Subject: Leader arms for our teaching stations

Hello,

We run a room of small robot arms that learn their jobs by being shown. For each station we need a six-axis servo leader arm: a desk-top arm that an operator holds by a handle and moves by hand, while one of our follower arms copies every joint. We expect to take 100 a year, and they have to be cheap.

The follower copies joint for joint. Its six joints each turn through 180 degrees, and its gripper follows a finger control with 90 degrees of travel. We need every angle resolved to 0.1 degree or better, and known as soon as the arm is switched on. The middle of the operator's hand should reach at least 350 mm out from the shoulder joint. Between takes the arm should bring itself back to a starting pose under its own power.

People work with it six hours a day, so it must not tire the hand. They are also careless. Reckon with 20 N at the handle in any direction and a 3 N m twist, also when a joint is already at the end of its travel.

The foot gets a patch of table 130 mm wide and 100 mm deep. Some tables take M5 bolts; on others we use clamps. The arms move between stations, so please stay under 1 kg. The rooms are dry and never warmer than 30 °C. Each station has a 7.4 V, 22 W supply and a PC with USB.

We do our own repairs and pay for them. Our technicians should be able to change any drive or broken piece with hand tools, without soldering, in half an hour, from a small shelf of spares.

Regards,
Head of operations, teaching stations

---

**What a hand asks of the arm**

The arm lifts nothing. Two load cases remain: its own weight when stretched out, and a careless hand. A free joint gives way to the hand until it meets its end of travel, so 20 N and 3 N m matter sideways to the joints and at the stops.

I set the elbow 112 mm along and 27 mm across from the shoulder axis, the wrist axis 137 mm further, and the roll horn that carries the handle another 61 mm. The middle of the palm lies 76 mm beyond that horn. Stretched level this gives 112 + 137 + 61 + 76 = 386 mm, against 350.

**What turns each joint**

One way is a plain shaft on bearings with an angle sensor. It feels lightest, but it cannot drive itself back to a starting pose, and each joint needs its own bearings and housing. I take a bought bus servo at every joint instead. It brings motor, gears, bearings and a 12-bit absolute sensor on the output: 360/4096 = 0.088 degree, known at switch-on.

Beyond the shoulder joint hang five servos of 55 g and about 240 g of prints, horns and screws, with their centre about 240 mm out: 0.515 kg × 9.81 × 0.24 m = 1.2 N m. Beyond the elbow it is about 0.4 kg at 150 mm, or 0.6 N m. The shoulder gets the 1:345 servo, with 1.9 N m at stall. Base and elbow get 1:191, with 1.57 N m. The other four get 1:147, with 1.41 N m, because a lower ratio is easier to turn backwards by hand. The case is the same for all seven, so the spares shelf holds three servo types.

I estimate the lasting torque at a third of stall: 0.64 N m at the shoulder and 0.52 N m at the elbow. The arm can therefore drive through the stretched pose but not hold it for long. In use the torque is off and the hand carries the arm, about 1.2 / 0.386 = 3 N when stretched, plus gear friction and the drag of the damping.

The supply gives 22 W / 7.4 V = 3 A, and one stalled servo takes 2.5 A. Torque limits stored in the servos must share this out, so that only one drive peaks at a time.

**Holding a servo from both sides**

A bracket on the output horn alone is the simplest link. But 20 N sideways at 386 mm is 7.7 N m at the shoulder, and the servo guides its shaft over only 8 mm: nearly 1,000 N on each bearing. A second, idle horn on the stub at the back of the case puts the outer horn faces 37.4 mm apart, and the force falls to about 206 N. So the first five joints are gripped on both sides. The idle horn floats by 0.4 mm while a fork slides on, and its screws draw it back against the cheek.

The handle and the trigger stay on one horn each. The palm is 94 mm from the handle's horn, which sees 20 × 0.094 = 1.9 N m from a push and up to 3 N m from a twist. Over 8 mm the 4.9 N m of both is some 610 N on each bearing. This keeps the end of the arm light but stays open: it needs a test, and a bearing in the wrist's nose if the servo fails it.

The forearm is split to make room for the sixth axis. The roll servo hangs by its tail from the rear half, and a U-shaped stirrup on the front half reaches under its head to both horns. The stirrup's bar is 24 × 5 mm and a soft place in the arm. The hand's 20 N at 215 mm and its twist make 7.3 N m, or 195 N on the rear horn if that took its full share. Over 36 mm the bar would then see about 70 MPa, and PLA bears 50 to 60. It will bend first and leave more to the drive horn, so it must be made thicker.

**Stops that work without power**

Angle limits stored in a servo do nothing with the torque off, so printed faces must meet before a lead is pulled. The base swing ends at 96 degrees on the lead's side, and at about 114 on the other, where the shoulder meets the band round the base servo. On the lead's side, 20 N at 416 mm and the twist press on the tower with some 390 N, next to a screw recess that leaves 0.9 mm of wall. The lug must land clear of it. Both roll joints end at 95 degrees each way. At the wrist roll, 3 N m and 20 N at 55 mm make 4.1 N m; at 18 mm that is about 230 N on a block of 10 × 8.6 mm: 2.7 MPa in shear. The shoulder, elbow and wrist pitch have no such stops: they run on until the links themselves meet, which needs a test. These three need printed lugs as well, meeting just past the travel and before a lead goes taut; the shoulder's must bear 20 × 0.386 = 7.7 N m and the 3 N m twist from the hand, and 1.2 N m from the arm's own weight, some 12 N m in all. The folded forearm passes some 2 mm above the shoulder's fork, so the place of the lugs has to be worked out together with the elbow's.

**Twelve shapes, a hundred sets**

Moulds for twelve different shapes would never pay at 100 arms a year. Milled aluminium is more than twice as dense as PLA and costs machine time on every pocket. I print all of them from PLA filament, which is stiff, cheap and sound at 30 °C. It also lets the technicians stock or reprint any link. It would soften in a hot car.

Printing shapes the pieces. Links lie so that bending runs along the layers, and many screw recesses end in a point, so that they need no support. Servo pockets are 0.25 mm clear all round, with crush ribs that touch the case. An M3 × 6 screw on a 3.7 mm floor uses 2.3 mm of the horn's 2.5 mm of thread, with thread lock.

The base servo sits by its tail in a tower, and a band drops over its head. A C-shaped shoulder then grips it above and below. The foot is 110.6 × 88.5 mm with four bolt holes. M5 cap heads lie flush, 2.1 mm under the turning shoulder. Clamps go on the rear corners, as far back as possible, because the shoulder sweeps the front.

The grip is a shell with a 1.4 mm wall, since weight there has the longest lever. The trigger ends in a loop, so the finger opens the gripper as well as closing it and no return spring is needed.

**One chain of leads**

Separate wiring would bring 21 wires down to the base. A bus needs three, from servo to servo, in seven short plugged leads. An adapter board behind the base is to join the bus to USB and the supply, with a fast 3 A fuse; the model shows only its bus sockets and mode pins so far. On four of the leads, clips pinch the 1.3 mm wires in a 1.2 mm waist. The first lead and those across the elbow and the wrist joint have no clip, so a hard tug on them reaches a plug: they need clips too. The slack for each joint lies in a free loop.

**Building and repairing it**

Assembly runs from the base outwards: servo, band, shoulder, sleeve, second servo, upper arm, elbow servo. The two forearm halves are joined aside, because the driver reaches the rear roll horn through the elbow fork. Then come the second sleeve, the wrist servo, the wrist with its roll servo, grip holder, grip, trigger servo and trigger, and the board comes last. Everything is screwed or plugged. The forearm's roll servo is the slowest to change: the elbow has to be opened, and the wrist servo removed to reach the front horn.

**Check against the brief**

- Reach 350 mm: met, 386 mm.
- Travel: 180 degrees on six joints and 90 on the trigger. Met except at the elbow, where it is missed: I estimate less than half a degree to spare when folded, and none with the upper arm upright. The elbow must therefore sit further across than 27 mm: each millimetre, over 112 mm, gains about half a degree. How many it takes, with room for the elbow's lug to meet before the links do, has to be worked out, at the straight end too.
- Angle to 0.1 degree, known at switch-on: met, 0.088 degree.
- Under 1 kg: met on an estimate of 800 g, to be weighed.
- Foot within 130 × 100 mm, bolts or clamps: met.
- 20 N and 3 N m: missed at the ends of travel of the three pitching joints, until their lugs are in, and at the stirrup's bar, until it is thicker. Elsewhere to be tested, first at the handle's horn and the stops.
- Return to a starting pose: to be tested. Torque suffices for moving, not for holding the arm stretched.
- 7.4 V, 22 W: met only with the torque limits set, whose values have to be worked out.
- Six hours a day in the hand: to be tested, since gear friction and the drag of the damping are unknown.
- Dry rooms to 30 °C: met for the room air, since PLA softens at 55 to 60 °C. Beside a warm servo it isn't shown; the cases have to be measured in long use. Servos and leads are unsealed.
- Any repair in half an hour: to be tested on the roll servo. No soldering: met.
- Cheap: not costed. Servos, prints and assembly have to be priced for 100 sets.

Two dangers remain. With torque off the arm keeps no pose, so it must be folded to rest before it is let go. Careless hands will drop it, so the PC sets the shoulder and elbow servos to damp whenever it takes their torque off; the sinking speed and the drag on the hand need a test. Pulling the supply plug stops all drives, but ends the damping too. Each arm therefore needs a bought USB push button, which stands on the table within reach of the free hand. When it is pressed, the PC takes the torque off all drives but leaves the damping on. If the PC hangs, only the plug is left, so a stop that keeps the damping without the PC has to be worked out.

The model below still lacks the lugs on the three pitching joints, the wider elbow, the thicker bar, the moved base lug, the added clips, the complete board, the stop button and the stop that works without the PC. I release no arm until all are in, and the damping and both stops have passed their tests.

design.py (build123d, millimetres) builds the pieces and their assembly, and ends with product, the parts list, where each made piece names the folder of its shop programs. Its other words: bodies: what moves as one, the first standing still; joins: how the copies of a body hold; joints: a tree, each at 0 in the pose drawn; stops: copies that meet at the end of a range; cables: drawn only; order: each copy with the way it comes from, and how far; show: about six seconds of the product at work; stands: false if it is held, hung or bolted down; mounted: what a wall, door or bench holds; yearly: how many are made in a year; spec: the ratings, loads, sizes and flows of such a product; drives: what moves each axis; tools: tool points with their payload. Part 1 of 2:

FILE: design.py
"""Six-axis printed leader arm: seven bus servos, a pistol grip and a loop trigger."""
import math
from functools import cache

from build123d import *


# ---------------------------------------------------------------- axes and pose
J1_HEIGHT = 47                        # middle of the base servo
J2_AT = (30.5, 0, 120)                # on the shoulder
J3_AT = (-112, 0, 27)                 # on the upper arm
J4_AT = (58.8, 0, 0)                  # middle of the roll servo, on the forearm
J5_AT = (137, 0, 3)                   # on the forearm
J6_AT = (42.4, 0, 0)                  # middle of the roll servo, on the wrist
J7_AT = (25.5, 0, 19.8)               # on the grip holder
LEAN, ELBOW, WRIST_DOWN, TRIGGER_UP = 31, 61.5, 30.5, 8
ARM_TRAVEL, TRIGGER_TRAVEL = 180, 90
ELBOW_FOLDED, TRIGGER_SHUT = 3, -5
YAW_STOP, ROLL_STOP, TRIGGER_STOP = 96, 95, TRIGGER_SHUT - 3      # where the stop lugs meet

# ---------------------------------------------------------------- STS3215 servo: output along +z, tail toward -x
HEAD, TAIL, CASE_HALF, LEDGE = 10.1, 35.1, 12.35, 15.9
HEAD_CORNER, TAIL_CORNER, CASE_SEAMS, SEAM = 2.4, 1, (-5.5, 6.5), 0.3
HEAD_FACE, HEAD_STEP, HORN_ROOM_D = 14.4, -6.3, 21.2      # both faces lie lower round the horns
SHELL_SCREWS, SHELL_SCREW_HEAD = [(7, -9.2), (-32.6, -9.8)], (3, 3.5, 0.6)      # head, recess, depth
FRONT_COVER = (-34, -11.5, 7, 17)     # raised cover: from x, to x, half width, height
REAR_COVER = (-29.5, -17, 9.3, 18)
FRONT_HOLES_X, REAR_HOLES_X, HEAD_HOLES_X, HOLES_Y = -29, -32.75, -8.3, 10.25
PILOT_D, PILOT_DEPTH = 1.5, 5.5
STUB_D, STUB_BORE, STUB_END = 6, 2.5, 18.6
SOCKET_X, SOCKET_Y, SOCKET_WELL, SOCKET_FLOOR = -14.6, 5, (4.6, 20.4, 13.4), 7.4
SPLINE_TEETH, SPLINE_D, SPLINE_ROOT_D, SPLINE_TOP = 25, 5.9, 5.4, 17.7
JOURNAL_D, JOURNAL_Z, WELL_D = 6, (6, 13.9), 10
HORN_D, HORN_FACE, HORN_T, HORN_PCD, HUB_D = 19.2, 18.7, 2.5, 14, 9
HORN_HOLE = HORN_PCD / 2 * math.sqrt(0.5)
IDLER_FLOAT = 0.4                     # the idler horn gives way by this much as a fork slides on; its screws draw it back
RUNNING = 0.1
PLUG = (3.6, 9.2, 6)                  # Molex 5264 housing, three ways
PLUG_KEY, PLUG_TIGHT, WIRE_D, WIRE_PITCH = 1, 0.02, 1.3, 1.4
HEADER = (4.9, 9.9, 6, 1.2)           # Molex 5267 header: depth, width, height, floor
HEADER_PITCH, HEADER_PIN = 2.5, (0.64, 3.2)

# ---------------------------------------------------------------- screws and printed seats
M3, M3_CLEAR, M3_RECESS, M3_FLOOR, M3_LENGTH = 3, 3.2, 6.1, 3.7, 6
M2, M2_CLEAR, M2_RECESS, M2_FLOOR, M2_LENGTH = 2, 2.2, 4.2, 2, 6
M3_HEAD = (5.6, 2.4)                  # ISO 7045: diameter, height
POCKET_PLAY, NUT_PLAY, SLIDE_PLAY, LEAD_IN = 0.25, 0.15, 0.2, 0.5
RIB_WIDTH, FLANK_RIB_AT, LEDGE_RIB_AT, POCKET_RAMP = 1.2, 14, 10.9, 1.5      # crush ribs in the servo pockets, and their lead-in
POCKET_HALF, POCKET_LEDGE = CASE_HALF + POCKET_PLAY, LEDGE + POCKET_PLAY
POCKET_FLOOR, M2_SEAT = -TAIL - RUNNING, LEDGE + M2_FLOOR
HORN_SEAT_D, HORN_SEAT_DEPTH, FORK_RAMP = 19.5, 0.8, (1.5, 0.7)
HEAD_WAY = (M3_HEAD[0] + 0.4, M3_HEAD[1] + 0.3)      # width and depth of the way for a drive horn's centre screw
CHEEK_R, CHEEK_ROUND, FORK_OUT, FORK_IN = 12, 4, 31.6, HORN_FACE - HORN_SEAT_DEPTH
CLIP = (10, 11, 3.8)                  # cable clip: length, width, height
CLIP_WAIST, CLIP_BELL, CLIP_FLARE = (4.6, 1.2), (6.8, 2.4), 2      # a lead is pinched in the waist and leaves by a bell mouth
CLIP_MOUTH = 1                        # narrower than a wire
SOLE_ROOF, GRIP_WALL = 1.8, 1.4       # over the hollows of the base's sole, and round the grip's
DIAMOND_ROUND = 0.5                   # corners of the lattice holes
FAR = 70                              # reach of a cut that runs out of its piece

# ---------------------------------------------------------------- base
BASE_BACK, FOOT_TOP, FOOT_ROUND = -63, 17.5, 2.5
FOOT_PLAN = [(-21, -10.5), (0, -10.5, 6), (25.5, -25, 3), (25.5, -31.5, 3), (-17, -55.3, 3), (-27, -55.3, 3),
             (-46.5, -42.5, 3), (BASE_BACK, -42.5, 3)]
TOOTH_FRONT, TOOTH_PITCH, TOOTH_FLAT, TOOTH_H, TEETH = 23.7, 13.8, 6.5, 2.4, 5
HEEL_PAD = 14
GRID_START, GRID_ALONG, GRID_ACROSS, GRID_HOLE = (-21.8, -49.5), (9.7, 5.5), (-7.7, 4.95), (7, 4.4)
GRID_ROWS = [range(4), range(5), range(5), range(4), range(1, 4)]
BOLTS = [(-54.5, -32), (16.5, -28)]   # table bolts: an M5 cap screw, or an M4 with its washer, lies flush under the shoulder's sweep
BOLT_D, BOLT_RECESS, BOLT_LAND = 5.5, (10, 5), 12.5
PEDESTAL_PLAN = [(-20, -9.4, 1), (-40.5, -20), (BASE_BACK, -20, 1)]
TOWER_BACK, TOWER_HALF, TOWER_WAIST, TOWER_NOSE = -61.3, 19.1, -40.5, (-15.3, -7)
PEDESTAL_TOP, TOWER_TOP, TOWER_ROUND = 38.7, 72.2, 4.5
WELL_AT, TOWER_WELL = -48.5, (13, 18)              # bore and mouth
TOWER_ROOM, TOWER_ROOF = [(-37.5, -5), (-48, -14.5), (-58.8, -14.5, 2)], 5
SOLE_ROOM = [(-23.2, -3), (-31.2, -12.7), (-36, -12.7), (-45, -17), (-59.5, -24.5, 1)]
FOOT_CELL = 0.8                       # the sole is an open waffle: share of the lattice's pitch that is open under each hole
SOLE_RELIEF, BOLT_CORNER = 1.1, (3.15, 0.85)      # the teeth stand round the waffle, whose ribs end above the table
FLANK_MOUTH = -29                     # where the tower's flanks begin beside the servo
TUNNEL = (7, 19.5, 27.5)              # half width, floor, roof
HOLDER_SCREW = (-50.3, 48.6)

# ---------------------------------------------------------------- base servo holder, board plate, board
HOLDER_BACK, HOLDER_HALF, HOLDER_TOP = -65.6, 23.3, 69.4
BAND_FRONT, BAND_HALF, BAND_TOP, BAND_RISE, HOLDER_ROUND = 13.3, 15.2, 58.4, 3, 1
COLLAR_END = [(-35.8, -16), (-34, -19.8)]
BAND_RIBS_AT, HOLDER_CLIP = (4, -14), 9
BOARD_Z = 51
DOVETAIL = (2.4, 7, 8.8, 9)            # depth, half neck, half root, half length
PLATE_SCREW_Y = 13.5                  # the screw that locks the dovetail
PLATE, PLATE_CORNER, PLATE_ROUND = (51, 41, 4.4), 5, 1
SPACER_AF, SPACER_LENGTH, M25, M25_LENGTH = 5, 5, 2.5, 6
BOSS_D, BOSS_HEIGHT, BOSS_FLOOR = 7.5, 2, 1      # the board's screws clamp this floor between board and spacer
BOARD, BOARD_CORNER, BOARD_HOLES, BOARD_HOLE_D = (42, 33, 1.6), 2, (37, 28), 2.7
BUS_SOCKETS, BUS_SOCKET_HOLE = [(7, 12.3), (-5, 12.3)], 0.85
MODE_HEADER, PIN_PITCH, PIN, PIN_HOLE_D = (5.6, 4.9), 2.54, 0.64, 1      # 2 x 3 pins for the mode jumpers
PIN_BASE, PIN_UP, PIN_DOWN = 2.5, 6, 3

# ---------------------------------------------------------------- shoulder, servo seat and sleeve
COLUMN_FRONT, COLUMN_HALF, SHOULDER_LOW, SHOULDER_TOP, SHOULDER_ROUND = 47, 23, 19.6, 75.8, 1.6
SHOULDER_PLAN = [(COLUMN_FRONT, -19, 2), (44, -COLUMN_HALF, 2), (40.5, -COLUMN_HALF, 2), (15, -CHEEK_R, 10)]
SHOULDER_CHIN = 11.2
THROAT_SIDE = [(21.5, J1_HEIGHT - FORK_IN), (27, 34.5), (27, 61.3), (22, J1_HEIGHT + FORK_IN)]
THROAT_PLAN = [(40.5, -COLUMN_HALF - 0.5), (27, -11)]
JAW_RIB = [(11, 29), (12, 30.6), (21, 30.6), (25, 34.5), (27, 34.5), (27, 29)]
JAW_RIB_HALF = 9
JAW_RELIEF = [(6, -CHEEK_R), (10, -10.2), (15, -10.2), (20, -13.5)]      # eases the jaw's edge where it passes the base servo's leads
JAW_RELIEF_SLOPE = 2
YAW_LUG_FACE, YAW_LUG_ROOT = (8, 16), [(30, 16), (9, 10)]      # where it lands along the tower's flank, and its root on the jaw
PIN_HOLES, PIN_HOLE = [(13.6, 65.3), (13.6, 39.6)], (2, 4)
SEAT_X, SEAT_WALL, SEAT_SIDE, SEAT_CORNER = (-44.2, -16.8), 16.5, 26, 2      # in the servo's frame
SEAT_RETURN = (4, -19.5)              # reach and outside of the wall that braces the seat's free edge
SLEEVE_Y, SLEEVE_Z, SLEEVE_CORNERS = (-21.5, 14.5), (-21.7, 29.2), (5.5, 4, 3)
VENT_ROWS, VENT_MIDDLE, VENT_PITCH, VENT = (-25.7, -35.7), 4, 8.8, (5.6, 4)
SLEEVE_CLIP = (-30, 2)
RIM_NOTCH = (8, 6)                    # half width and depth: the leads leave below the sweep of the fork's cheek

# ---------------------------------------------------------------- upper arm
ARM_END, ARM_LOW, ARM_WAIST_TOP, ARM_END_SIDES = -129, -10.5, 3.5, (-27.5, 23.5)
ARM_SIDE = [(-10.5, CHEEK_R, 3), (-19.5, ARM_WAIST_TOP), (-78.5, ARM_WAIST_TOP), (-82, 7), (-82, CHEEK_R, 2),
            (ARM_END, CHEEK_R, 4), (ARM_END, ARM_LOW, 2), (-CHEEK_R / 4, ARM_LOW)]
ARM_TAPER, ARM_TAPER_SLANT, ARM_ROUND = (-56, -84), 0.9, 3
ARM_ARCH = [(-15.5, -FORK_IN), (-30, -13), (-43, -6.5), (-47.5, 0)]
ARM_WINDOW = (-93, -65, 10)           # from, to, half width
LEAD_NOTCH = (21, 9)                  # width and floor
WEB_TOP = 0                           # the cross web lies below the rails
ARM_CLIP = (-32, -3.5)

# ---------------------------------------------------------------- rear forearm
WALL_X, DECK_Z, DECK_BLEND, HUMP_FRONT, HUMP_TOP = (20, 28.8), 16.6, 1, 49, 39.5
HUMP_SIDE = [(13.5, CHEEK_R, 2), (38.5, HUMP_TOP, 9), (HUMP_FRONT, HUMP_TOP, 4.5), (HUMP_FRONT, DECK_Z, 4.5),
             (WALL_X[1], DECK_Z, DECK_BLEND), (WALL_X[1], -CHEEK_R, 4.5)]
WALL_BLEND = 9
LOBE_SIDE, LOBE_HALF, LOBE_ROUND = [(16, 11), (20.5, 35.2, 7), (40, 35.2), (24, 17), (24, 11)], 29.6, 1.5
ELBOW_RELIEF = [(13, 12.6), (17.7, 13.4), (21.5, 34), (13, 34)]      # takes the upper arm's end when the elbow is straight
CAGE_FRONT, CAGE_HALF, CAGE_TOP, CAGE_BLEND, CAGE_ROUND = 82.8, 18.5, 37.8, 8.5, 1.2
LEAD_WINDOW = (10.5, 11)              # half width, sill
HATCH = ((32.5, 6.5), (12, 19), 2)    # middle, size, corner: a finger reaches the roll servo's plugs from above
LEAD_GROOVE = (33, 41, 3)             # from, to, depth: the fifth lead lies above the deck's face
CAGE_CHAMFER, ROLL_PAD = 2, (77.5, 9, 16.5)      # the stirrup's two stop pads: back, inner edge, outer edge
DRIVER_GROOVE = (4, 36.5)             # width and end: the ways to the roll servo's rear screws lie open upward
CAGE_CLIP = (68, 26)

# ---------------------------------------------------------------- front forearm
STIRRUP_BACK, STIRRUP_IN, STIRRUP_OUT, STIRRUP_CHIN, STIRRUP_ROUND = 34.7, -16, -21, 86.5, 1.5
WINDOW_ROUND = 0.8
FLANGE_BACK, FLANGE_TOP, FLANGE_ROUND = 86.8, 11.5, 3

# ---------------------------------------------------------------- wrist
WRIST_OUT, WRIST_BOX, WRIST_MOUTH, WRIST_HALF = 31.2, (23.5, 62), 34.5, 15
WRIST_NOSE = [(29, -WRIST_OUT), (43, -28.5), (53.5, -18.5), (59.5, -3), (WRIST_BOX[1], 14)]
WRIST_FLARE, WRIST_RAMP, WRIST_RUN_OUT, WRIST_ROUND = (14, 21), 4, 13, 3
WRIST_SECTION = [(-WRIST_OUT, 9), (-29.5, 12, 2), (-28, 12), (-20.5, WRIST_HALF, 10), (WRIST_MOUTH, WRIST_HALF, 1)]
GABLE = [(-28.6, 0), (-18.5, 10.5), (-9.6, 10.5), (HEAD_CORNER - HEAD - RUNNING, CASE_HALF)]
WRIST_FRONT_OPEN, WRIST_LEAD_WINDOW = 13, (10.5, 10.5)
WRIST_SLOTS, WRIST_SLOT = (35, 48.7), [(-6.3, 24.5), (-2.1, 24.5), (6.3, 13), (2.1, 13)]
STOP_BLOCK_Y, STOP_BLOCK_Z, STOP_BLOCK_HEIGHT = (14, 24), (-9.6, -1), 4.1
STOP_PAD = (1, 13.8)                  # thickness and half height of the pad that backs the block
KEYHOLE = [(1.4, -12.5), (0.9, -11), (0.9, -10.5), (3, -9, 1), (3, -7, 1)]
KEYHOLE_X, WRIST_CLIP = 15.3, (45.5, -12)

# ---------------------------------------------------------------- grip holder, grip, trigger
CUP_X, CUP_HALF, CUP_KNEE, CUP_LOW, CUP_KEEL = (5.5, 40.6), 24, -15, -36, 8.6
CUP_RIM, CUP_ROUND, CUP_FACET, CUP_SILL = (4.2, -7), 2.5, (30, 20.5), (9, -8)
CUP_RIM_ROUND = 1
POST_HALF, POST_TOP, POST_CORNER, POST_ROUND = 20, 31.5, 10, 3.2
CUP_ROOM, CUP_BOSS, CUP_BORE = [(14, -15), (6, -31)], 14, 10
STOP_LUG = [(-20, -10.5), (-12, -10.5), (-8, -19), (-12, -21)]
STOP_LUG_BACK = 2.6
UPPER_LUG = (15, 21, 6.5)             # inner radius, outer radius, thickness
LUG_SECTION, LUG_X = [(-19, -4), (-24, -1.3), (-28.5, 3.3), (-28.5, 12.5), (-19, 12.5)], (5.7, 12.2)
LUG_WAY = (-25, 7.4)                  # middle of the lead
TENON = (9, 5, -29, -14)              # length, half width, from z, to z
GRIP_HALF, GRIP_ROUND, GRIP_TOP = 12, 7, -6.3
GRIP_FRONT = [(66, GRIP_TOP), (75, -22.5), (87.5, -40.5), (96.5, -59), (99.5, -78.5)]
GRIP_HEEL = [(90, -88), (79.5, -95.5), (66, -93), (60.5, -78), (56.5, -59), (51, -43), (CUP_X[1], CUP_LOW)]
GRIP_SCREW_X, GRIP_SCREW_SEAT, GRIP_SCREW, GRIP_PILOT = 44.8, -31.8, (2.9, 9.5), 2.3
GRIP_HOLLOW = [(52.5, 0), (52.5, -65), (77, -92.5), (104, -63), (104, 0)]      # bounds of the hollow, pointed so that it prints
TRIGGER_Y, LOOP_Y = (FORK_IN, 25), (36.5, 50)
TRIGGER_HEEL = (10, -13.4)            # from here on the lever's underside is flat, and lands on the cup
TRIGGER_SIDE = [(14, CHEEK_R), (31.5, 14.7, 2), (31.5, 9.2), (20.8, 9.2, 8), (20.8, -5.5, 4), (24.3, -7, 1), (22, TRIGGER_HEEL[1], 1), TRIGGER_HEEL]
REST_BACK, LOOP_X, LOOP_R, LOOP_EYE, LOOP_ROUND = 16.5, 44.2, 13, (42.4, 8.8), 1
REST_WINDOW = [(27, -5, 2), (39, -5, 2), (39, 6.5, 2), (27, 6.5, 2)]


# ================================================================ frames
def frame(at, x, z):
    return Location(Plane(origin=at, x_dir=x, z_dir=z))


X, Y, Z = Vector(1, 0, 0), Vector(0, 1, 0), Vector(0, 0, 1)
ORIGIN = (0, 0, 0)

BASE = SHOULDER = Location()
UPPER_ARM = Pos(J2_AT) * Rot(0, LEAN, 0)
FOREARM = UPPER_ARM * Pos(J3_AT) * Rot(0, -ELBOW, 0)
WRIST = FOREARM * Pos(J5_AT) * Rot(0, WRIST_DOWN, 0)
HAND = WRIST * Pos(J6_AT) * Pos(HORN_FACE, 0, 0)
TRIGGER = HAND * Pos(J7_AT) * Rot(0, -TRIGGER_UP, 0)
PLATE_AT = frame((HOLDER_BACK, 0, BOARD_Z), -Y, -X)
BOARD_AT = PLATE_AT * Pos(0, 0, PLATE[2] + BOSS_HEIGHT)

# Each servo on the link that carries it, and its horns on the link that it turns (x points into that link)
SERVO = {1: frame((0, 0, J1_HEIGHT), X, Z), 2: frame(J2_AT, Z, -Y), 3: frame(J3_AT, Z, -Y), 4: frame(J4_AT, -Z, X),
         5: frame(J5_AT, X, -Y), 6: frame(J6_AT, -Y, X), 7: frame(J7_AT, Z, Y)}
HORNS = {1: SERVO[1], 2: frame(ORIGIN, -X, -Y), 3: frame(ORIGIN, X, -Y), 4: SERVO[4],
         5: frame(ORIGIN, X, -Y), 6: frame((-HORN_FACE, 0, 0), -Z, X), 7: frame(ORIGIN, X, Y)}
FRONT, REAR = 1, -1

BAND_SLANT = math.degrees(math.atan2(HOLDER_HALF - BAND_HALF, BAND_FRONT - TOWER_WAIST))
CLIPS = {"holder": Pos(TOWER_WAIST, HOLDER_HALF, HOLDER_SCREW[1]) * Rot(0, 0, -BAND_SLANT) * frame((HOLDER_CLIP, 0, 0), Z, Y),
         "sleeve": Pos(*SLEEVE_CLIP, SLEEVE_Z[0]) * Rot(180, 0, 0),
         "arm": frame((ARM_CLIP[0], FORK_OUT, ARM_CLIP[1]), -X, Y),
         "cage": frame((CAGE_CLIP[0], CAGE_HALF, CAGE_CLIP[1]), X, Y),
         "wrist": Pos(*WRIST_CLIP, WRIST_HALF)}


# ================================================================ sketches and shared features
def outline(corners):
    """A closed outline. A corner is (u, v), or (u, v, radius) if it is rounded."""
    with BuildSketch() as sketch:
        Polygon(*[c[:2] for c in corners], align=None)
        for u, v, radius in (c for c in corners if len(c) == 3):
            fillet(sketch.vertices().sort_by_distance((u, v, 0))[0], radius)
    return sketch.sketch


def rectangle(u0, u1, v0, v1):
    return outline([(u0, v0), (u1, v0), (u1, v1), (u0, v1)])


def both_v(half):
    """Half an outline and its mirror image about v = 0."""
    return [*half, *[(c[0], -c[1], *c[2:]) for c in reversed(half) if c[1]]]


def both_u(half):
    return [*half, *[(-c[0], *c[1:]) for c in reversed(half) if c[0]]]


def circles(diameter, places=((0, 0),)):
    with BuildSketch() as sketch:
        with Locations(*places):
            Circle(diameter / 2)
    return sketch.sketch


def diamonds(size, places):
    """Lattice holes, long in u, with eased corners."""
    with BuildSketch() as sketch:
        with Locations(*places):
            add(outline(both_v([(-size[0] / 2, 0, DIAMOND_ROUND), (0, -size[1] / 2, DIAMOND_ROUND), (size[0] / 2, 0, DIAMOND_ROUND)])))
    return sketch.sketch


def teardrops(diameter, places, point=None):
    """Holes with a roof that prints without support; point is its direction in degrees (None leaves them round)."""
    r = diameter / 2
    with BuildSketch() as sketch:
        with Locations(*places):
            Circle(r)
            if point is not None:
                Polygon((0, 0), (r, 0), (r, r), (0, r), align=None, rotation=point - 45)
    return sketch.sketch


def round_ended(corners, radius=CHEEK_R):
    """An outline that starts at (0, radius), ends at (0, -radius) and closes round the joint's axis."""
    with BuildSketch() as sketch:
        add(outline([(0, radius), *corners, (0, -radius)]))
        Circle(radius)
    return sketch.sketch


def along_x(sketch, x0, x1, mode=Mode.ADD):
    """Extrudes a sketch drawn in (y, z)."""
    extrude(Plane.YZ.offset(x0) * sketch, abs(x1 - x0), dir=X * (x1 - x0), mode=mode)


def along_y(sketch, y0, y1, mode=Mode.ADD):
    """Extrudes a sketch drawn in (x, z)."""
    extrude(Plane.XZ.offset(-y0) * sketch, abs(y1 - y0), dir=Y * (y1 - y0), mode=mode)


def along_z(sketch, z0, z1, mode=Mode.ADD):
    """Extrudes a sketch drawn in (x, y)."""
    extrude(Plane.XY.offset(z0) * sketch, abs(z1 - z0), dir=Z * (z1 - z0), mode=mode)


def rims(part, axis, *levels):
    """The edges that lie in the planes across axis at these levels."""
    def lies_at(edge, level):
        return all(abs((edge @ t).dot(axis) - level) < 1e-4 for t in (0, 0.5, 1))
    return [e for e in part.edges() if any(lies_at(e, level) for level in levels)]


CUT, KEEP = Mode.SUBTRACT, Mode.INTERSECT
HORN_HOLES = [(i * HORN_HOLE, j * HORN_HOLE) for i in (1, -1) for j in (1, -1)]


def case_holes(side):
    return [(FRONT_HOLES_X if side == FRONT else REAR_HOLES_X, y) for y in (HOLES_Y, -HOLES_Y)]


def rib(at, wall, tip):
    """The corners (along, across) of a crush rib that stands on a wall."""
    return [(at - RIB_WIDTH, wall), (at - RIB_WIDTH / 2, tip), (at + RIB_WIDTH / 2, tip), (at + RIB_WIDTH, wall)]


def pocket_section():
    """Across a servo in (y, z): the walls stand clear, and two crush ribs in each of the four touch the case."""
    quarter = [*rib(LEDGE_RIB_AT, POCKET_LEDGE, LEDGE), (POCKET_HALF, POCKET_LEDGE),
               *[(y, z) for z, y in reversed(rib(FLANK_RIB_AT, POCKET_HALF, CASE_HALF))]]
    return outline(both_u(both_v(quarter)))


def pocket_mouth(x, outward=1):
    """The lead-in on all four sides of a pocket that opens at x."""
    with BuildPart() as mouth:
        for level, play in ((x - outward * POCKET_RAMP, 0), (x, POCKET_PLAY + LEAD_IN)):
            with BuildSketch(Plane.YZ.offset(level)):
                Rectangle(2 * (CASE_HALF + play), 2 * (LEDGE + play))
        loft()
    return mouth.part


def servo_pocket(mouth):
    """The room for a servo, which slides in tail first past a lead-in at x = mouth (None if the piece has a slanted one of its own)."""
    with BuildPart() as room:
        along_x(pocket_section(), POCKET_FLOOR, HEAD)
        for side, (start, _, half, height) in ((FRONT, FRONT_COVER), (REAR, REAR_COVER)):
            half += POCKET_PLAY
            along_z(rectangle(start - POCKET_PLAY, HEAD, -half, half), 0, side * (height + POCKET_PLAY))
        if mouth is not None:
            add(pocket_mouth(mouth))
    return room.part


def case_fixing(side, out, point=0):
    """Holes and recesses for the two M2 screws on one side of a servo."""
    with BuildPart() as holes:
        along_z(circles(M2_CLEAR, case_holes(side)), side * LEDGE, side * M2_SEAT)
        along_z(teardrops(M2_RECESS, case_holes(side), point), side * M2_SEAT, side * out)
    return holes.part


def horn_fixing(side, out, point=None, centre=True, slides=True):
    """A horn's seat, open toward -x if the link slides on, with four recessed M3 holes and room for a drive horn's centre screw."""
    seat, r, face = HORN_FACE + M3_FLOOR, HORN_SEAT_D / 2, side * HORN_FACE
    head_r, head_top = HEAD_WAY[0] / 2, HORN_FACE + HEAD_WAY[1]
    with BuildPart() as ramp:
        with BuildSketch(Plane.XZ):
            add(outline([(CHEEK_R - FORK_RAMP[0], face), (CHEEK_R + FORK_RAMP[0], face), (CHEEK_R + FORK_RAMP[0], face + side * 2 * FORK_RAMP[1])]))
        revolve(axis=Axis.Z)
        along_z(rectangle(-FAR, 0, -r, r), -FAR, FAR, KEEP)
    with BuildPart() as holes:
        with BuildSketch(Plane.XZ):
            add(outline([(0, face), (r, face), (r, side * (FORK_IN + LEAD_IN)), (r + LEAD_IN, side * FORK_IN), (0, side * FORK_IN)]))
        revolve(axis=Axis.Z)
        if side == FRONT:
            along_z(circles(2 * head_r), HORN_FACE, head_top)
        if slides:
            along_x(outline(both_u([(r, face), (r, side * (FORK_IN + LEAD_IN)), (r + LEAD_IN, side * FORK_IN)])), 0, -CHEEK_R - 1)
            add(ramp.part)
        if slides and side == FRONT:
            # the groove opens into the two holes beside it, so that no skin stays between them
            along_z(rectangle(-CHEEK_R - 1, 0, -head_r, head_r), HORN_FACE, head_top)
            along_z(rectangle(-HORN_HOLE - M3 / 2, M3 / 2 - HORN_HOLE, -HORN_HOLE, HORN_HOLE), HORN_FACE, head_top)
        along_z(circles(M3_CLEAR, HORN_HOLES), face, side * seat)
        along_z(teardrops(M3_RECESS, HORN_HOLES, point), side * seat, side * out)
        if centre:
            along_z(teardrops(M3_CLEAR, [(0, 0)], point), face, side * out)
    return holes.part


def lead_way(length):
    """The way of a flat lead along x: a waist that pinches it, between two bell mouths."""
    end = length / 2
    with BuildPart() as way:
        for x, size in ((-end, CLIP_BELL), (CLIP_FLARE - end, CLIP_WAIST), (end - CLIP_FLARE, CLIP_WAIST), (end, CLIP_BELL)):
            with BuildSketch(Plane.YZ.offset(x)):
                Rectangle(*size)
        loft(ruled=True)
    return way.part


@cache
def cable_clip():
    """Two hooks on z = 0 that grip a lead running along x; it snaps in edgewise between them."""
    length, width, height = CLIP
    middle, mouth = CLIP_BELL[1] / 2, CLIP_MOUTH / 2
    with BuildPart() as clip:
        along_x(outline(both_u([(width / 2, -1), (width / 2, height, 1)])), -length / 2, length / 2)
        add(Pos(0, 0, middle) * lead_way(length), mode=CUT)
        along_x(outline(both_u([(mouth, middle), (mouth, height - LEAD_IN), (mouth + LEAD_IN, height)])), -length / 2, length / 2, CUT)
    return clip.part


def rim_notch():
    """In the rim of a seat and its sleeve, behind the servo's sockets."""
    half, depth = RIM_NOTCH
    with BuildPart() as notch:
        along_z(outline(both_v([(SEAT_X[1], -half), (SEAT_X[1] - depth, -half, 1)])), -LEDGE, SLEEVE_Z[0])
    return notch.part


def seat_section(play=0.0, close=0.0):
    """The seat in (y, z), with play round its walls and close on the two sides where the servo lies open."""
    wall, side, reach, rear = -SEAT_WALL - play, SEAT_SIDE + play, SEAT_RETURN[0] + play, SEAT_RETURN[1] - play
    return outline([(wall, side, SEAT_CORNER), (CASE_HALF + close, side), (CASE_HALF + close, -LEDGE - close), (reach, -LEDGE - close),
                    (reach, rear), (wall, rear, SEAT_CORNER)])


@cache
def servo_seat():
    """A floor and three walls for an end-on servo, in the servo's frame; the sleeve closes it and takes one of its screws."""
    with BuildPart() as seat:
        along_x(seat_section(), *SEAT_X)
        add(servo_pocket(SEAT_X[1]), mode=CUT)
        add(rim_notch(), mode=CUT)
        add(case_fixing(FRONT, SEAT_SIDE, None), mode=CUT)
        add(case_fixing(REAR, FAR, None), mode=CUT)
        along_z(rectangle(FRONT_HOLES_X - M2_RECESS / 2, FRONT_HOLES_X + M2_RECESS / 2, HOLES_Y, CASE_HALF), M2_SEAT, SEAT_SIDE, CUT)
    return seat.part


# ================================================================ printed pieces
def tower_plan(play=0.0):
    nose_x, nose_y = TOWER_NOSE
    return outline(both_v([(nose_x, nose_y - play, 7), (TOWER_WAIST, -TOWER_HALF - play), (TOWER_BACK - play, -TOWER_HALF - play, 2)]))


def make_base():
    def steps(i, j):
        return Vector(GRID_ALONG) * i + Vector(GRID_ACROSS) * j
    grid = [tuple(Vector(GRID_START) + steps(i, j))[:2] for j, row in enumerate(GRID_ROWS) for i in row]

    def cells(share, places):
        with BuildSketch() as sketch:
            with Locations(*places):
                add(outline([(*tuple(steps(i, j) * share / 2)[:2], DIAMOND_ROUND) for i, j in ((1, 1), (-1, 1), (-1, -1), (1, -1))]))
            mirror(about=Plane.XZ)
        return sketch.sketch
    bolts = both_v(BOLTS)
    waffle = [hole for hole in grid[:-1] if min(math.dist(hole, bolt) for bolt in BOLTS) > BOLT_LAND]
    ramp = POCKET_PLAY + LEAD_IN
    with BuildPart() as lips:
        along_z(tower_plan(), J1_HEIGHT + LEDGE, TOWER_TOP)
        along_z(outline(both_v(PEDESTAL_PLAN)), FOOT_TOP, J1_HEIGHT - LEDGE)
        chamfer(rims(lips, Z, J1_HEIGHT + LEDGE, J1_HEIGHT - LEDGE), ramp)
    with BuildPart() as mouth:
        # the servo pocket's lead-in follows the noses of tower and pedestal
        along_z(rectangle(POCKET_FLOOR, 0, -POCKET_HALF, POCKET_HALF), J1_HEIGHT - LEDGE - ramp, J1_HEIGHT + LEDGE + ramp)
        add(lips.part, mode=CUT)
        along_z(rectangle(-FAR, FAR, -FAR, FAR), J1_HEIGHT - LEDGE, J1_HEIGHT + LEDGE, CUT)
        along_z(outline(both_v([(FLANK_MOUTH - POCKET_RAMP, -CASE_HALF), (FLANK_MOUTH, -CASE_HALF - ramp), (0, -CASE_HALF - ramp)])),
                J1_HEIGHT - POCKET_LEDGE, J1_HEIGHT + POCKET_LEDGE)
    with BuildPart() as tower:
        along_x(outline(both_u([(TOWER_HALF, PEDESTAL_TOP), (TOWER_HALF, TOWER_TOP, TOWER_ROUND)])), TOWER_BACK, 0)
        along_z(tower_plan(), PEDESTAL_TOP, TOWER_TOP, KEEP)
    with BuildPart() as base:
        # two splayed feet with a toothed sole
        along_z(outline(both_v(FOOT_PLAN)), 0, FOOT_TOP)
        fillet(rims(base, Z, FOOT_TOP), FOOT_ROUND)
        for k in range(TEETH):
            back = TOOTH_FRONT - k * TOOTH_PITCH - TOOTH_FLAT
            gap_end = back + TOOTH_FLAT - TOOTH_PITCH if k < TEETH - 1 else BASE_BACK + HEEL_PAD
            along_y(outline([(back, 0), (back - TOOTH_H, TOOTH_H), (gap_end, TOOTH_H), (gap_end, 0)]), -FAR, FAR, CUT)
        along_z(diamonds(GRID_HOLE, both_v(grid)), 0, FOOT_TOP, CUT)
        along_z(cells(FOOT_CELL, waffle), 0, FOOT_TOP - SOLE_ROOF, CUT)
        along_z(cells(SOLE_RELIEF, [*grid[:-1], Vector(GRID_START) + steps(*BOLT_CORNER)]), 0, TOOTH_H, CUT)
        along_z(circles(BOLT_D, bolts), 0, FOOT_TOP, CUT)
        along_z(circles(BOLT_RECESS[0], bolts), FOOT_TOP - BOLT_RECESS[1], FOOT_TOP, CUT)
        # pedestal, and the tower that holds the first servo by its tail
        along_z(outline(both_v(PEDESTAL_PLAN)), FOOT_TOP - FOOT_ROUND, PEDESTAL_TOP)
        add(tower.part)
        add(SERVO[1] * servo_pocket(None), mode=CUT)
        add(mouth.part, mode=CUT)
        add(SERVO[1] * case_fixing(FRONT, FAR, None), mode=CUT)
        add(SERVO[1] * case_fixing(REAR, FAR, None), mode=CUT)
        with Locations((WELL_AT, 0, TOWER_TOP)):
            CounterSinkHole(TOWER_WELL[0] / 2, TOWER_WELL[1] / 2, counter_sink_angle=90)
        along_z(outline(both_v(TOWER_ROOM)), 0, TOWER_TOP - TOWER_ROOF, CUT)
        along_z(outline(both_v(SOLE_ROOM)), 0, FOOT_TOP - SOLE_ROOF, CUT)
        # tunnel for the first lead, and pilots for the holder's screws
        along_x(outline(both_u([(TUNNEL[0], TUNNEL[1], 2), (TUNNEL[0], TUNNEL[2], 2)])), BASE_BACK, 0, CUT)
        for side in (1, -1):
            along_y(circles(PILOT_D, [HOLDER_SCREW]), side * TOWER_HALF, side * (TOWER_HALF - PILOT_DEPTH), CUT)
    return base.part


def dovetail(play=0.0):
    """Its section in (x, z) on the holder's back."""
    depth, neck, root, _ = DOVETAIL
    return outline([(HOLDER_BACK + x, BOARD_Z + z) for x, z in both_v([(0, -neck - play), (root - neck, -root - play), (depth + play, -root - play)])])


def make_base_servo_holder():
    rear = [(TOWER_WAIST, -HOLDER_HALF), (HOLDER_BACK, -HOLDER_HALF, 1.5)]
    sweep_down = [(-FAR, BAND_TOP + BAND_RISE), (TOWER_WAIST, BAND_TOP + BAND_RISE), (TOWER_WAIST + BAND_RISE, BAND_TOP, 5),
                  (FAR, BAND_TOP), (FAR, FAR), (-FAR, FAR)]
    head = HEAD + SLIDE_PLAY
    screw_seat = TOWER_HALF + M2_FLOOR
    with BuildPart() as holder:
        # a band round the servo's head, and a taller collar round the tower
        along_z(outline(both_v([(BAND_FRONT, -BAND_HALF, 3), *rear])), PEDESTAL_TOP, HOLDER_TOP)
        chamfer(rims(holder, Z, PEDESTAL_TOP), LEAD_IN)
        along_y(outline(sweep_down), -FAR, FAR, CUT)
        flanks = [f for f in holder.faces() if abs(f.normal_at().Z) < 0.01]
        fillet([e for f in flanks for e in f.edges() if e.center().X > TOWER_WAIST + 0.1 and e.center().Z > BAND_TOP - 0.1], HOLDER_ROUND)
        along_z(outline(both_v([*COLLAR_END, *rear])), BAND_TOP - 2 * HOLDER_ROUND, HOLDER_TOP)
        chamfer(rims(holder, Z, HOLDER_TOP), LEAD_IN)
        # it drops over the tower and the servo
        along_z(tower_plan(SLIDE_PLAY), PEDESTAL_TOP, HOLDER_TOP, CUT)
        ribs = [corner for at in sorted(BAND_RIBS_AT) for corner in rib(at, POCKET_HALF, CASE_HALF)]
        along_z(outline(both_v([(-TAIL, POCKET_HALF), *ribs, (head, POCKET_HALF)])), PEDESTAL_TOP, HOLDER_TOP, CUT)
        along_x(outline(both_u([(POCKET_HALF + LEAD_IN, PEDESTAL_TOP), (CASE_HALF, PEDESTAL_TOP + POCKET_RAMP)])), -TAIL, head, CUT)
        for side in (1, -1):
            along_y(circles(M2_CLEAR, [HOLDER_SCREW]), 0, side * screw_seat, CUT)
            along_y(teardrops(M2_RECESS, [HOLDER_SCREW], 90), side * screw_seat, side * HOLDER_HALF, CUT)
        along_y(dovetail(1.5 * SLIDE_PLAY), -DOVETAIL[3] - LEAD_IN, FAR, CUT)
        along_x(circles(PILOT_D, [(0, BOARD_Z + PLATE_SCREW_Y)]), HOLDER_BACK, TOWER_BACK, CUT)
        add(CLIPS["holder"] * cable_clip())
    return holder.part


SPACERS = [(i * BOARD_HOLES[0] / 2, j * BOARD_HOLES[1] / 2) for i in (1, -1) for j in (1, -1)]


def make_board_plate():
    length, height, thick = PLATE
    with BuildPart() as tongue:
        along_y(dovetail(), -DOVETAIL[3], DOVETAIL[3])
        nose = [(HOLDER_BACK, -DOVETAIL[3]), (HOLDER_BACK + FAR, -DOVETAIL[3]), (HOLDER_BACK + FAR, FAR - DOVETAIL[3])]
        along_z(outline(nose), 0, 2 * FAR, CUT)
    with BuildPart() as plate:
        with BuildSketch():
            RectangleRounded(length, height, PLATE_CORNER)
        extrude(amount=thick)
        fillet(rims(plate, Z, 0), PLATE_ROUND)
        chamfer(rims(plate, Z, thick), LEAD_IN)
        # four bosses under the board, with the spacers let in from behind
        along_z(circles(BOSS_D, SPACERS), thick, thick + BOSS_HEIGHT)
        ramp = [(0, thick), (0, thick + BOSS_HEIGHT), (BOSS_D / 2, thick + BOSS_HEIGHT), (BOSS_D / 2 + BOSS_HEIGHT, thick)]
        for x, y in SPACERS:
            along_y(Pos(x, 0) * outline(ramp), y - BOSS_D / 3, y + BOSS_D / 3)
        with BuildSketch():
            with Locations(*SPACERS):
                RegularPolygon(SPACER_AF / 2 + NUT_PLAY, 6, major_radius=False)
        extrude(amount=thick + BOSS_HEIGHT - BOSS_FLOOR, mode=CUT)
        along_z(circles(M3, SPACERS), 0, thick + BOSS_HEIGHT, CUT)
        with Locations((0, PLATE_SCREW_Y, thick)):
            CounterBoreHole(M2_CLEAR / 2, M2_RECESS / 2, thick - M2_FLOOR)
        add(PLATE_AT.inverse() * tongue.part)
    return plate.part


def make_shoulder():
    plan = [(u, -v, r) for u, v, r in reversed(SHOULDER_PLAN)]
    chin = [(COLUMN_FRONT - SHOULDER_CHIN - 1, SHOULDER_LOW - 1), (COLUMN_FRONT + 1, SHOULDER_LOW - 1),
            (COLUMN_FRONT + 1, SHOULDER_LOW + SHOULDER_CHIN + 1)]
    low, high = THROAT_SIDE[0][1], THROAT_SIDE[-1][1]
    nose = Vector(TOWER_NOSE[0], -TOWER_NOSE[1])
    flank = (Vector(TOWER_WAIST, TOWER_HALF) - nose).normalized()
    lug_face = [tuple((nose + flank * along).rotate(Axis.Z, -YAW_STOP))[:2] for along in YAW_LUG_FACE]
    with BuildPart() as under_seat:
        along_z(round_ended(both_v(plan)), SHOULDER_TOP - 2 * SHOULDER_ROUND, SHOULDER_TOP)
        along_z(rectangle(J2_AT[0] - SLEEVE_Y[1], FAR, -FAR, FAR), 0, 2 * FAR, KEEP)
    with BuildPart() as shoulder:
        along_z(round_ended(both_v(plan)), SHOULDER_LOW, SHOULDER_TOP)
        along_y(outline(chin), -FAR, FAR, CUT)
        underside = [f for f in shoulder.faces() if f.normal_at().Z < -0.5]
        fillet([e for f in underside for e in f.edges()], SHOULDER_ROUND)
        fillet([e for e in rims(shoulder, Z, SHOULDER_TOP) if e.center().X < 0], SHOULDER_ROUND)
        add(under_seat.part)
        # the throat between the jaws; its back is V-shaped to clear the base as it swings
        along_y(outline([(-FAR, low), *THROAT_SIDE, (-FAR, high)]), -FAR, FAR, CUT)
        along_z(outline(both_v([(0, -COLUMN_HALF - 1), *THROAT_PLAN])), THROAT_SIDE[1][1], THROAT_SIDE[2][1], CUT)
        along_y(outline(JAW_RIB), -JAW_RIB_HALF, JAW_RIB_HALF)
        add(HORNS[1] * horn_fixing(FRONT, FAR, 180), mode=CUT)
        add(HORNS[1] * horn_fixing(REAR, FAR, 180), mode=CUT)
        along_x(circles(PIN_HOLE[0], both_u(PIN_HOLES)), COLUMN_FRONT - PIN_HOLE[1], COLUMN_FRONT, CUT)
        # on the side of the lead and its clip, a lug on the upper jaw ends the swing against the tower
        along_z(outline([lug_face[0], (*lug_face[1], 1), *YAW_LUG_ROOT]), high, TOWER_TOP)
        for side in (1, -1):
            relief = [(x, side * y) for x, y in (*JAW_RELIEF, (JAW_RELIEF[-1][0], -COLUMN_HALF), (JAW_RELIEF[0][0], -COLUMN_HALF))]
            extrude(Plane.XY.offset(low) * outline(relief), CHEEK_R / 2, dir=Vector(0, -side, -JAW_RELIEF_SLOPE).normalized(), mode=CUT)
        add(SERVO[2] * servo_seat())
    return shoulder.part


def make_servo_sleeve():
    """In the frame of its servo."""
    (y0, y1), (z0, z1), (large, middle, small) = SLEEVE_Y, SLEEVE_Z, SLEEVE_CORNERS
    vents = [(x, VENT_MIDDLE + (k - 1.5) * VENT_PITCH) for x in VENT_ROWS for k in range(4)]
    with BuildPart() as sleeve:
        along_x(outline([(y0, z1, large), (y1, z1, middle), (y1, z0, small), (y0, z0, large)]), *SEAT_X)
        along_x(seat_section(SLIDE_PLAY, POCKET_PLAY), *SEAT_X, CUT)
        chamfer(rims(sleeve, X, *SEAT_X), LEAD_IN)
        # crush ribs on the two sides where it closes the servo's pocket
        for at in (FLANK_RIB_AT, -FLANK_RIB_AT):
            along_x(outline([(y, z) for z, y in rib(at, POCKET_HALF, CASE_HALF)]), POCKET_FLOOR + SLIDE_PLAY, SEAT_X[1] - LEAD_IN)
        along_x(outline(rib(LEDGE_RIB_AT, -POCKET_LEDGE, -LEDGE)), POCKET_FLOOR + SLIDE_PLAY, SEAT_X[1] - LEAD_IN)
        add(servo_pocket(SEAT_X[1]), mode=CUT)
        add(rim_notch(), mode=CUT)
        add(case_fixing(REAR, FAR), mode=CUT)
        along_z(teardrops(M2_RECESS, case_holes(FRONT), 0), SEAT_SIDE, z1, CUT)
        along_y(diamonds(VENT, vents), y0, -SEAT_WALL, CUT)
        add(CLIPS["sleeve"] * cable_clip())
    return sleeve.part


def make_upper_arm():
    wide, narrow = ARM_TAPER
    slant = Vector(ARM_TAPER_SLANT, 0, 1).normalized()
    window_back, window_front, window_half = ARM_WINDOW
    with BuildSketch() as side_view:
        add(round_ended(ARM_SIDE))
        add(rectangle(ARM_END, FAR, -FAR, ARM_LOW), mode=CUT)
    with BuildPart() as arm:
        along_y(side_view.sketch, -FORK_OUT, FORK_OUT)
        for fork, end in zip((-FORK_OUT, FORK_OUT), ARM_END_SIDES):
            taper = outline([(wide, fork), (narrow, end), (ARM_END - FAR, end), (ARM_END - FAR, fork)])
            extrude(taper, FAR / 2, dir=slant, both=True, mode=CUT)
        flanks = [f for f in arm.faces() if abs(f.normal_at().Y) > 0.9]
        fillet([e for e in arm.edges() if sum(e in f.edges() for f in flanks) == 1], ARM_ROUND)
        # the fork's arch, and the window behind the web
        with BuildSketch(Plane.XY.offset(-CHEEK_R)):
            with BuildLine():
                Spline(*ARM_ARCH, tangents=[(-1, 0), (0, 1)])
                Polyline((FAR, 0), (FAR, -FORK_IN), ARM_ARCH[0])
                mirror(about=Plane.XZ)
            make_face()
            window = outline(both_v([(window_front, -window_half, window_half - 1), (window_back, -window_half, 2)]))
            add(Pos(0, sum(ARM_END_SIDES) / 2) * window)
        extrude(amount=2 * CHEEK_R, mode=CUT)
        trough = both_u([(window_half - 2 - (ARM_WAIST_TOP - WEB_TOP), WEB_TOP), (window_half - 2, ARM_WAIST_TOP)])
        along_x(Pos(sum(ARM_END_SIDES) / 2, 0) * outline(trough), window_front - window_half, ARM_ARCH[1][0], CUT)
        add(HORNS[2] * horn_fixing(FRONT, FAR, -90), mode=CUT)
        add(HORNS[2] * horn_fixing(REAR, FAR, -90, centre=False), mode=CUT)
        # pocket for the elbow servo, with a notch for its leads
        add(SERVO[3] * servo_pocket(CHEEK_R - J3_AT[2]), mode=CUT)
        add(SERVO[3] * case_fixing(FRONT, FAR), mode=CUT)
        add(SERVO[3] * case_fixing(REAR, FAR), mode=CUT)
        along_y(rectangle(J3_AT[0] - LEAD_NOTCH[0] / 2, J3_AT[0] + LEAD_NOTCH[0] / 2, LEAD_NOTCH[1], CHEEK_R), 0, FAR, CUT)
        add(CLIPS["arm"] * cable_clip())
    return arm.part

def make_rear_forearm():
    blend_x, blend_y = HUMP_FRONT - 2.5, -CAGE_HALF - CAGE_BLEND - 0.5
    cage_plan = [(CAGE_FRONT, -CAGE_HALF, CAGE_ROUND), (blend_x, -CAGE_HALF, CAGE_BLEND), (blend_x, blend_y), (blend_x - 6, blend_y)]
    with BuildPart() as lobe:
        along_y(outline(LOBE_SIDE), -LOBE_HALF, LOBE_HALF)
        fillet(rims(lobe, Y, -LOBE_HALF, LOBE_HALF), LOBE_ROUND)
    with BuildPart() as cage:
        along_z(outline(both_v(cage_plan)), DECK_Z, CAGE_TOP)
        along_y(outline([(CAGE_FRONT - CAGE_CHAMFER, DECK_Z), (CAGE_FRONT, DECK_Z), (CAGE_FRONT, DECK_Z + CAGE_CHAMFER)]), -FAR, FAR, CUT)
        # the stirrup's flanks land flat on two pads, well short of the deck and the leads under it
        pad_back, *pad_edges = ROLL_PAD
        over = math.radians(ROLL_STOP - 90)
        face = [(y, CHEEK_R / math.cos(over) + y * math.tan(over)) for y in pad_edges]
        pad = [*face, *[(y, DECK_Z + CAGE_CHAMFER) for y in reversed(pad_edges)]]
        for side in (1, -1):
            along_x(outline([(side * y, z) for y, z in pad]), pad_back, CAGE_FRONT)
    with BuildPart() as arm:
        # elbow fork, cross wall and the hump that carries the cage
        along_y(round_ended(HUMP_SIDE), -FORK_OUT, FORK_OUT)
        fillet(rims(arm, Y, -FORK_OUT, FORK_OUT), CHEEK_ROUND)
        add(lobe.part)
        add(cage.part)
        along_z(outline(both_v([(WALL_X[0], -FORK_IN, WALL_BLEND), (-FAR, -FORK_IN)])), -CHEEK_R, DECK_Z, CUT)
        along_y(outline(ELBOW_RELIEF), ARM_END_SIDES[0] - LEAD_IN, ARM_END_SIDES[1] + LEAD_IN, CUT)
        add(HORNS[3] * horn_fixing(FRONT, FAR, 90), mode=CUT)
        add(HORNS[3] * horn_fixing(REAR, FAR, 90, centre=False), mode=CUT)
        # the roll servo hangs by its tail
        add(SERVO[4] * servo_pocket(-DECK_Z), mode=CUT)
        add(SERVO[4] * case_fixing(FRONT, FAR), mode=CUT)
        add(SERVO[4] * case_fixing(REAR, FAR, None), mode=CUT)
        # driver holes to the idler horn's screws; window, hatch and groove for the leads
        along_x(teardrops(M3_RECESS, HORN_HOLES, 90), *WALL_X, CUT)
        along_x(rectangle(-LEAD_WINDOW[0], LEAD_WINDOW[0], LEAD_WINDOW[1], DECK_Z), 0, WALL_X[1] + DECK_BLEND, CUT)
        for y in (HOLES_Y, -HOLES_Y):
            along_x(Pos(y, 0) * rectangle(-DRIVER_GROOVE[0] / 2, DRIVER_GROOVE[0] / 2, -REAR_HOLES_X, FAR), 0, DRIVER_GROOVE[1], CUT)
        with BuildSketch(Plane.XY.offset(DECK_Z)):
            with Locations(HATCH[0]):
                RectangleRounded(*HATCH[1], HATCH[2])
        extrude(amount=HUMP_TOP, mode=CUT)
        along_y(rectangle(*LEAD_GROOVE[:2], DECK_Z, DECK_Z + LEAD_GROOVE[2]), 0, FAR, CUT)
        add(CLIPS["cage"] * cable_clip())
    return arm.part


def make_front_forearm():
    seat_start, seat_low = J5_AT[0] + SEAT_X[0], J5_AT[2] - SEAT_WALL
    side_view = [(STIRRUP_BACK, CHEEK_R), (STIRRUP_BACK, STIRRUP_OUT, 3), (STIRRUP_CHIN, STIRRUP_OUT), (seat_start, STIRRUP_IN),
                 (seat_start, CHEEK_R)]
    with BuildPart() as flange:
        along_x(outline([(-SEAT_SIDE, FLANGE_TOP, FLANGE_ROUND), (LEDGE, FLANGE_TOP, FLANGE_ROUND), (LEDGE, seat_low, FLANGE_ROUND),
                         (-SEAT_SIDE, seat_low, FLANGE_ROUND)]), FLANGE_BACK, seat_start)
        fillet(rims(flange, X, FLANGE_BACK), SEAT_CORNER)
    with BuildPart() as arm:
        # a stirrup round the head of the roll servo, on both of its horns
        along_x(Rot(0, 0, -90) * round_ended(both_v([(-STIRRUP_OUT, CHEEK_R, STIRRUP_ROUND)])), STIRRUP_BACK, seat_start)
        fillet(rims(arm, X, STIRRUP_BACK), STIRRUP_ROUND - LEAD_IN)
        along_y(outline(side_view), -FAR, FAR, KEEP)
        along_y(outline([(J4_AT[0] + x, z, *r) for x, z, *r in both_u([(FORK_IN, STIRRUP_IN, 1), (FORK_IN, FAR)])]), -FAR, FAR, CUT)
        window = rims(arm, X, J4_AT[0] - FORK_IN, J4_AT[0] + FORK_IN) + rims(arm, Z, STIRRUP_IN)
        eased = [f for f in arm.faces() if f.geom_type == GeomType.CYLINDER and STIRRUP_IN < f.center().Z < STIRRUP_IN + 1]
        window += [e for f in eased for e in f.edges()]
        fillet([e for e in set(window) if e.center().X < FLANGE_BACK and (e.center().Z > 0 or abs(e.center().Y) > CHEEK_R - RUNNING)], WINDOW_ROUND)
        add(flange.part)
        add(SERVO[5] * servo_seat())
        add(HORNS[4] * horn_fixing(FRONT, J5_AT[0] - J4_AT[0] - TAIL, centre=False), mode=CUT)
        add(HORNS[4] * horn_fixing(REAR, FAR, centre=False), mode=CUT)
    return arm.part


def make_wrist():
    back, front = WRIST_BOX
    pad, pad_half = STOP_PAD
    with BuildSketch() as plan:
        with BuildLine():
            Spline(*WRIST_NOSE, tangents=[(1, 0), (0, 1)])
            Polyline(WRIST_NOSE[-1], (front, WRIST_MOUTH), (-FAR, WRIST_MOUTH), (-FAR, -WRIST_OUT), WRIST_NOSE[0])
        make_face()
    with BuildPart() as box:
        along_x(outline(both_v(WRIST_SECTION)), back, front)
        along_y(outline(both_v([(back, -CHEEK_R), (back + WRIST_RAMP, -WRIST_HALF), (front, -WRIST_HALF)])), -FAR, FAR, KEEP)
        run_out = outline([(back, WRIST_ROUND - WRIST_OUT), (back + WRIST_RUN_OUT, -WRIST_OUT), (back + WRIST_RUN_OUT, -FAR), (back, -FAR)])
        for side in (1, -1):
            extrude(Pos(0, 0, side * CHEEK_R) * run_out, 2 * WRIST_ROUND, dir=Vector(0, 1, side).normalized(), both=True, mode=CUT)
    with BuildPart() as flanks:
        along_x(pocket_section(), -FAR, HEAD - HEAD_CORNER)
        add(pocket_mouth(-WRIST_MOUTH, outward=-1))
    with BuildPart() as wrist:
        along_y(round_ended(both_v([(front, CHEEK_R)])), -WRIST_OUT, WRIST_OUT)
        fillet([e for e in rims(wrist, Y, -WRIST_OUT, WRIST_OUT) if e.center().X < front - 1], WRIST_ROUND)
        along_z(outline([(WRIST_FLARE[0], WRIST_OUT), (WRIST_FLARE[1], WRIST_MOUTH), (back, WRIST_MOUTH), (back, WRIST_OUT)]),
                WRIST_ROUND - CHEEK_R, CHEEK_R - WRIST_ROUND)
        add(box.part)
        along_z(plan.sketch, -FAR, FAR, KEEP)
        along_z(outline(both_v([(back, -FORK_IN, 2), (-FAR, -FORK_IN)])), -FAR, FAR, CUT)
        add(HORNS[5] * horn_fixing(FRONT, FAR, centre=False), mode=CUT)
        add(HORNS[5] * horn_fixing(REAR, FAR, centre=False), mode=CUT)
        # the roll servo goes in head first from the far side; the pocket's gable opens through the nose
        pocket_back = J6_AT[0] - POCKET_LEDGE
        along_x(outline(both_v([*GABLE, (WRIST_FRONT_OPEN, CASE_HALF)])), pocket_back, FAR, CUT)
        nose = [e for f in wrist.faces() if f.geom_type == GeomType.EXTRUSION for e in f.edges()]
        chamfer([e for e in nose if e.center().Y < GABLE[1][0] and abs(e.center().Z) < GABLE[1][1] - 1 and e.center().X > J6_AT[0]], LEAD_IN)
        add(SERVO[6] * flanks.part, mode=CUT)
        for side, (_, end, half, height) in ((FRONT, FRONT_COVER), (REAR, REAR_COVER)):
            half += POCKET_PLAY
            along_x(rectangle(-end - POCKET_PLAY, FAR, -half, half), J6_AT[0], J6_AT[0] + side * (height + POCKET_PLAY), CUT)
        # grooves for the rear stub and the spline
        stub = STUB_D / 2 + POCKET_PLAY
        along_x(rectangle(-stub, FAR, -stub, stub), back, J6_AT[0] + SPLINE_TOP + POCKET_PLAY, CUT)
        # the roll stop's block stands on a pad that stiffens the grooved front wall
        along_y(outline(both_v([(front, pad_half), (front + pad, pad_half - pad)])), STOP_BLOCK_Y[0], WRIST_MOUTH)
        along_x(rectangle(*STOP_BLOCK_Y, *STOP_BLOCK_Z), front, front + STOP_BLOCK_HEIGHT)
        add(SERVO[6] * case_fixing(FRONT, FAR, None), mode=CUT)
        # slanted vents, and the ways for the leads
        for x in WRIST_SLOTS:
            along_z(Pos(x, 0) * outline(WRIST_SLOT), -FAR, FAR, CUT)
        along_x(rectangle(WRIST_LEAD_WINDOW[0], FORK_IN, -WRIST_LEAD_WINDOW[1], WRIST_LEAD_WINDOW[1]), back - 2, pocket_back, CUT)
        along_y(Pos(KEYHOLE_X, 0) * outline(both_u(KEYHOLE)), 0, FAR, CUT)
        add(CLIPS["wrist"] * cable_clip())
    return wrist.part


def tenon(play=0.0):
    length, half, low, high = TENON
    end = CUP_X[1] + length + (LEAD_IN if play else 0)
    with BuildPart() as block:
        along_x(outline(both_u([(half + play, low - play, 1), (half + play, high + play, 1)])), CUP_X[1], end)
        chamfer(rims(block, X, end), LEAD_IN)
    return block.part
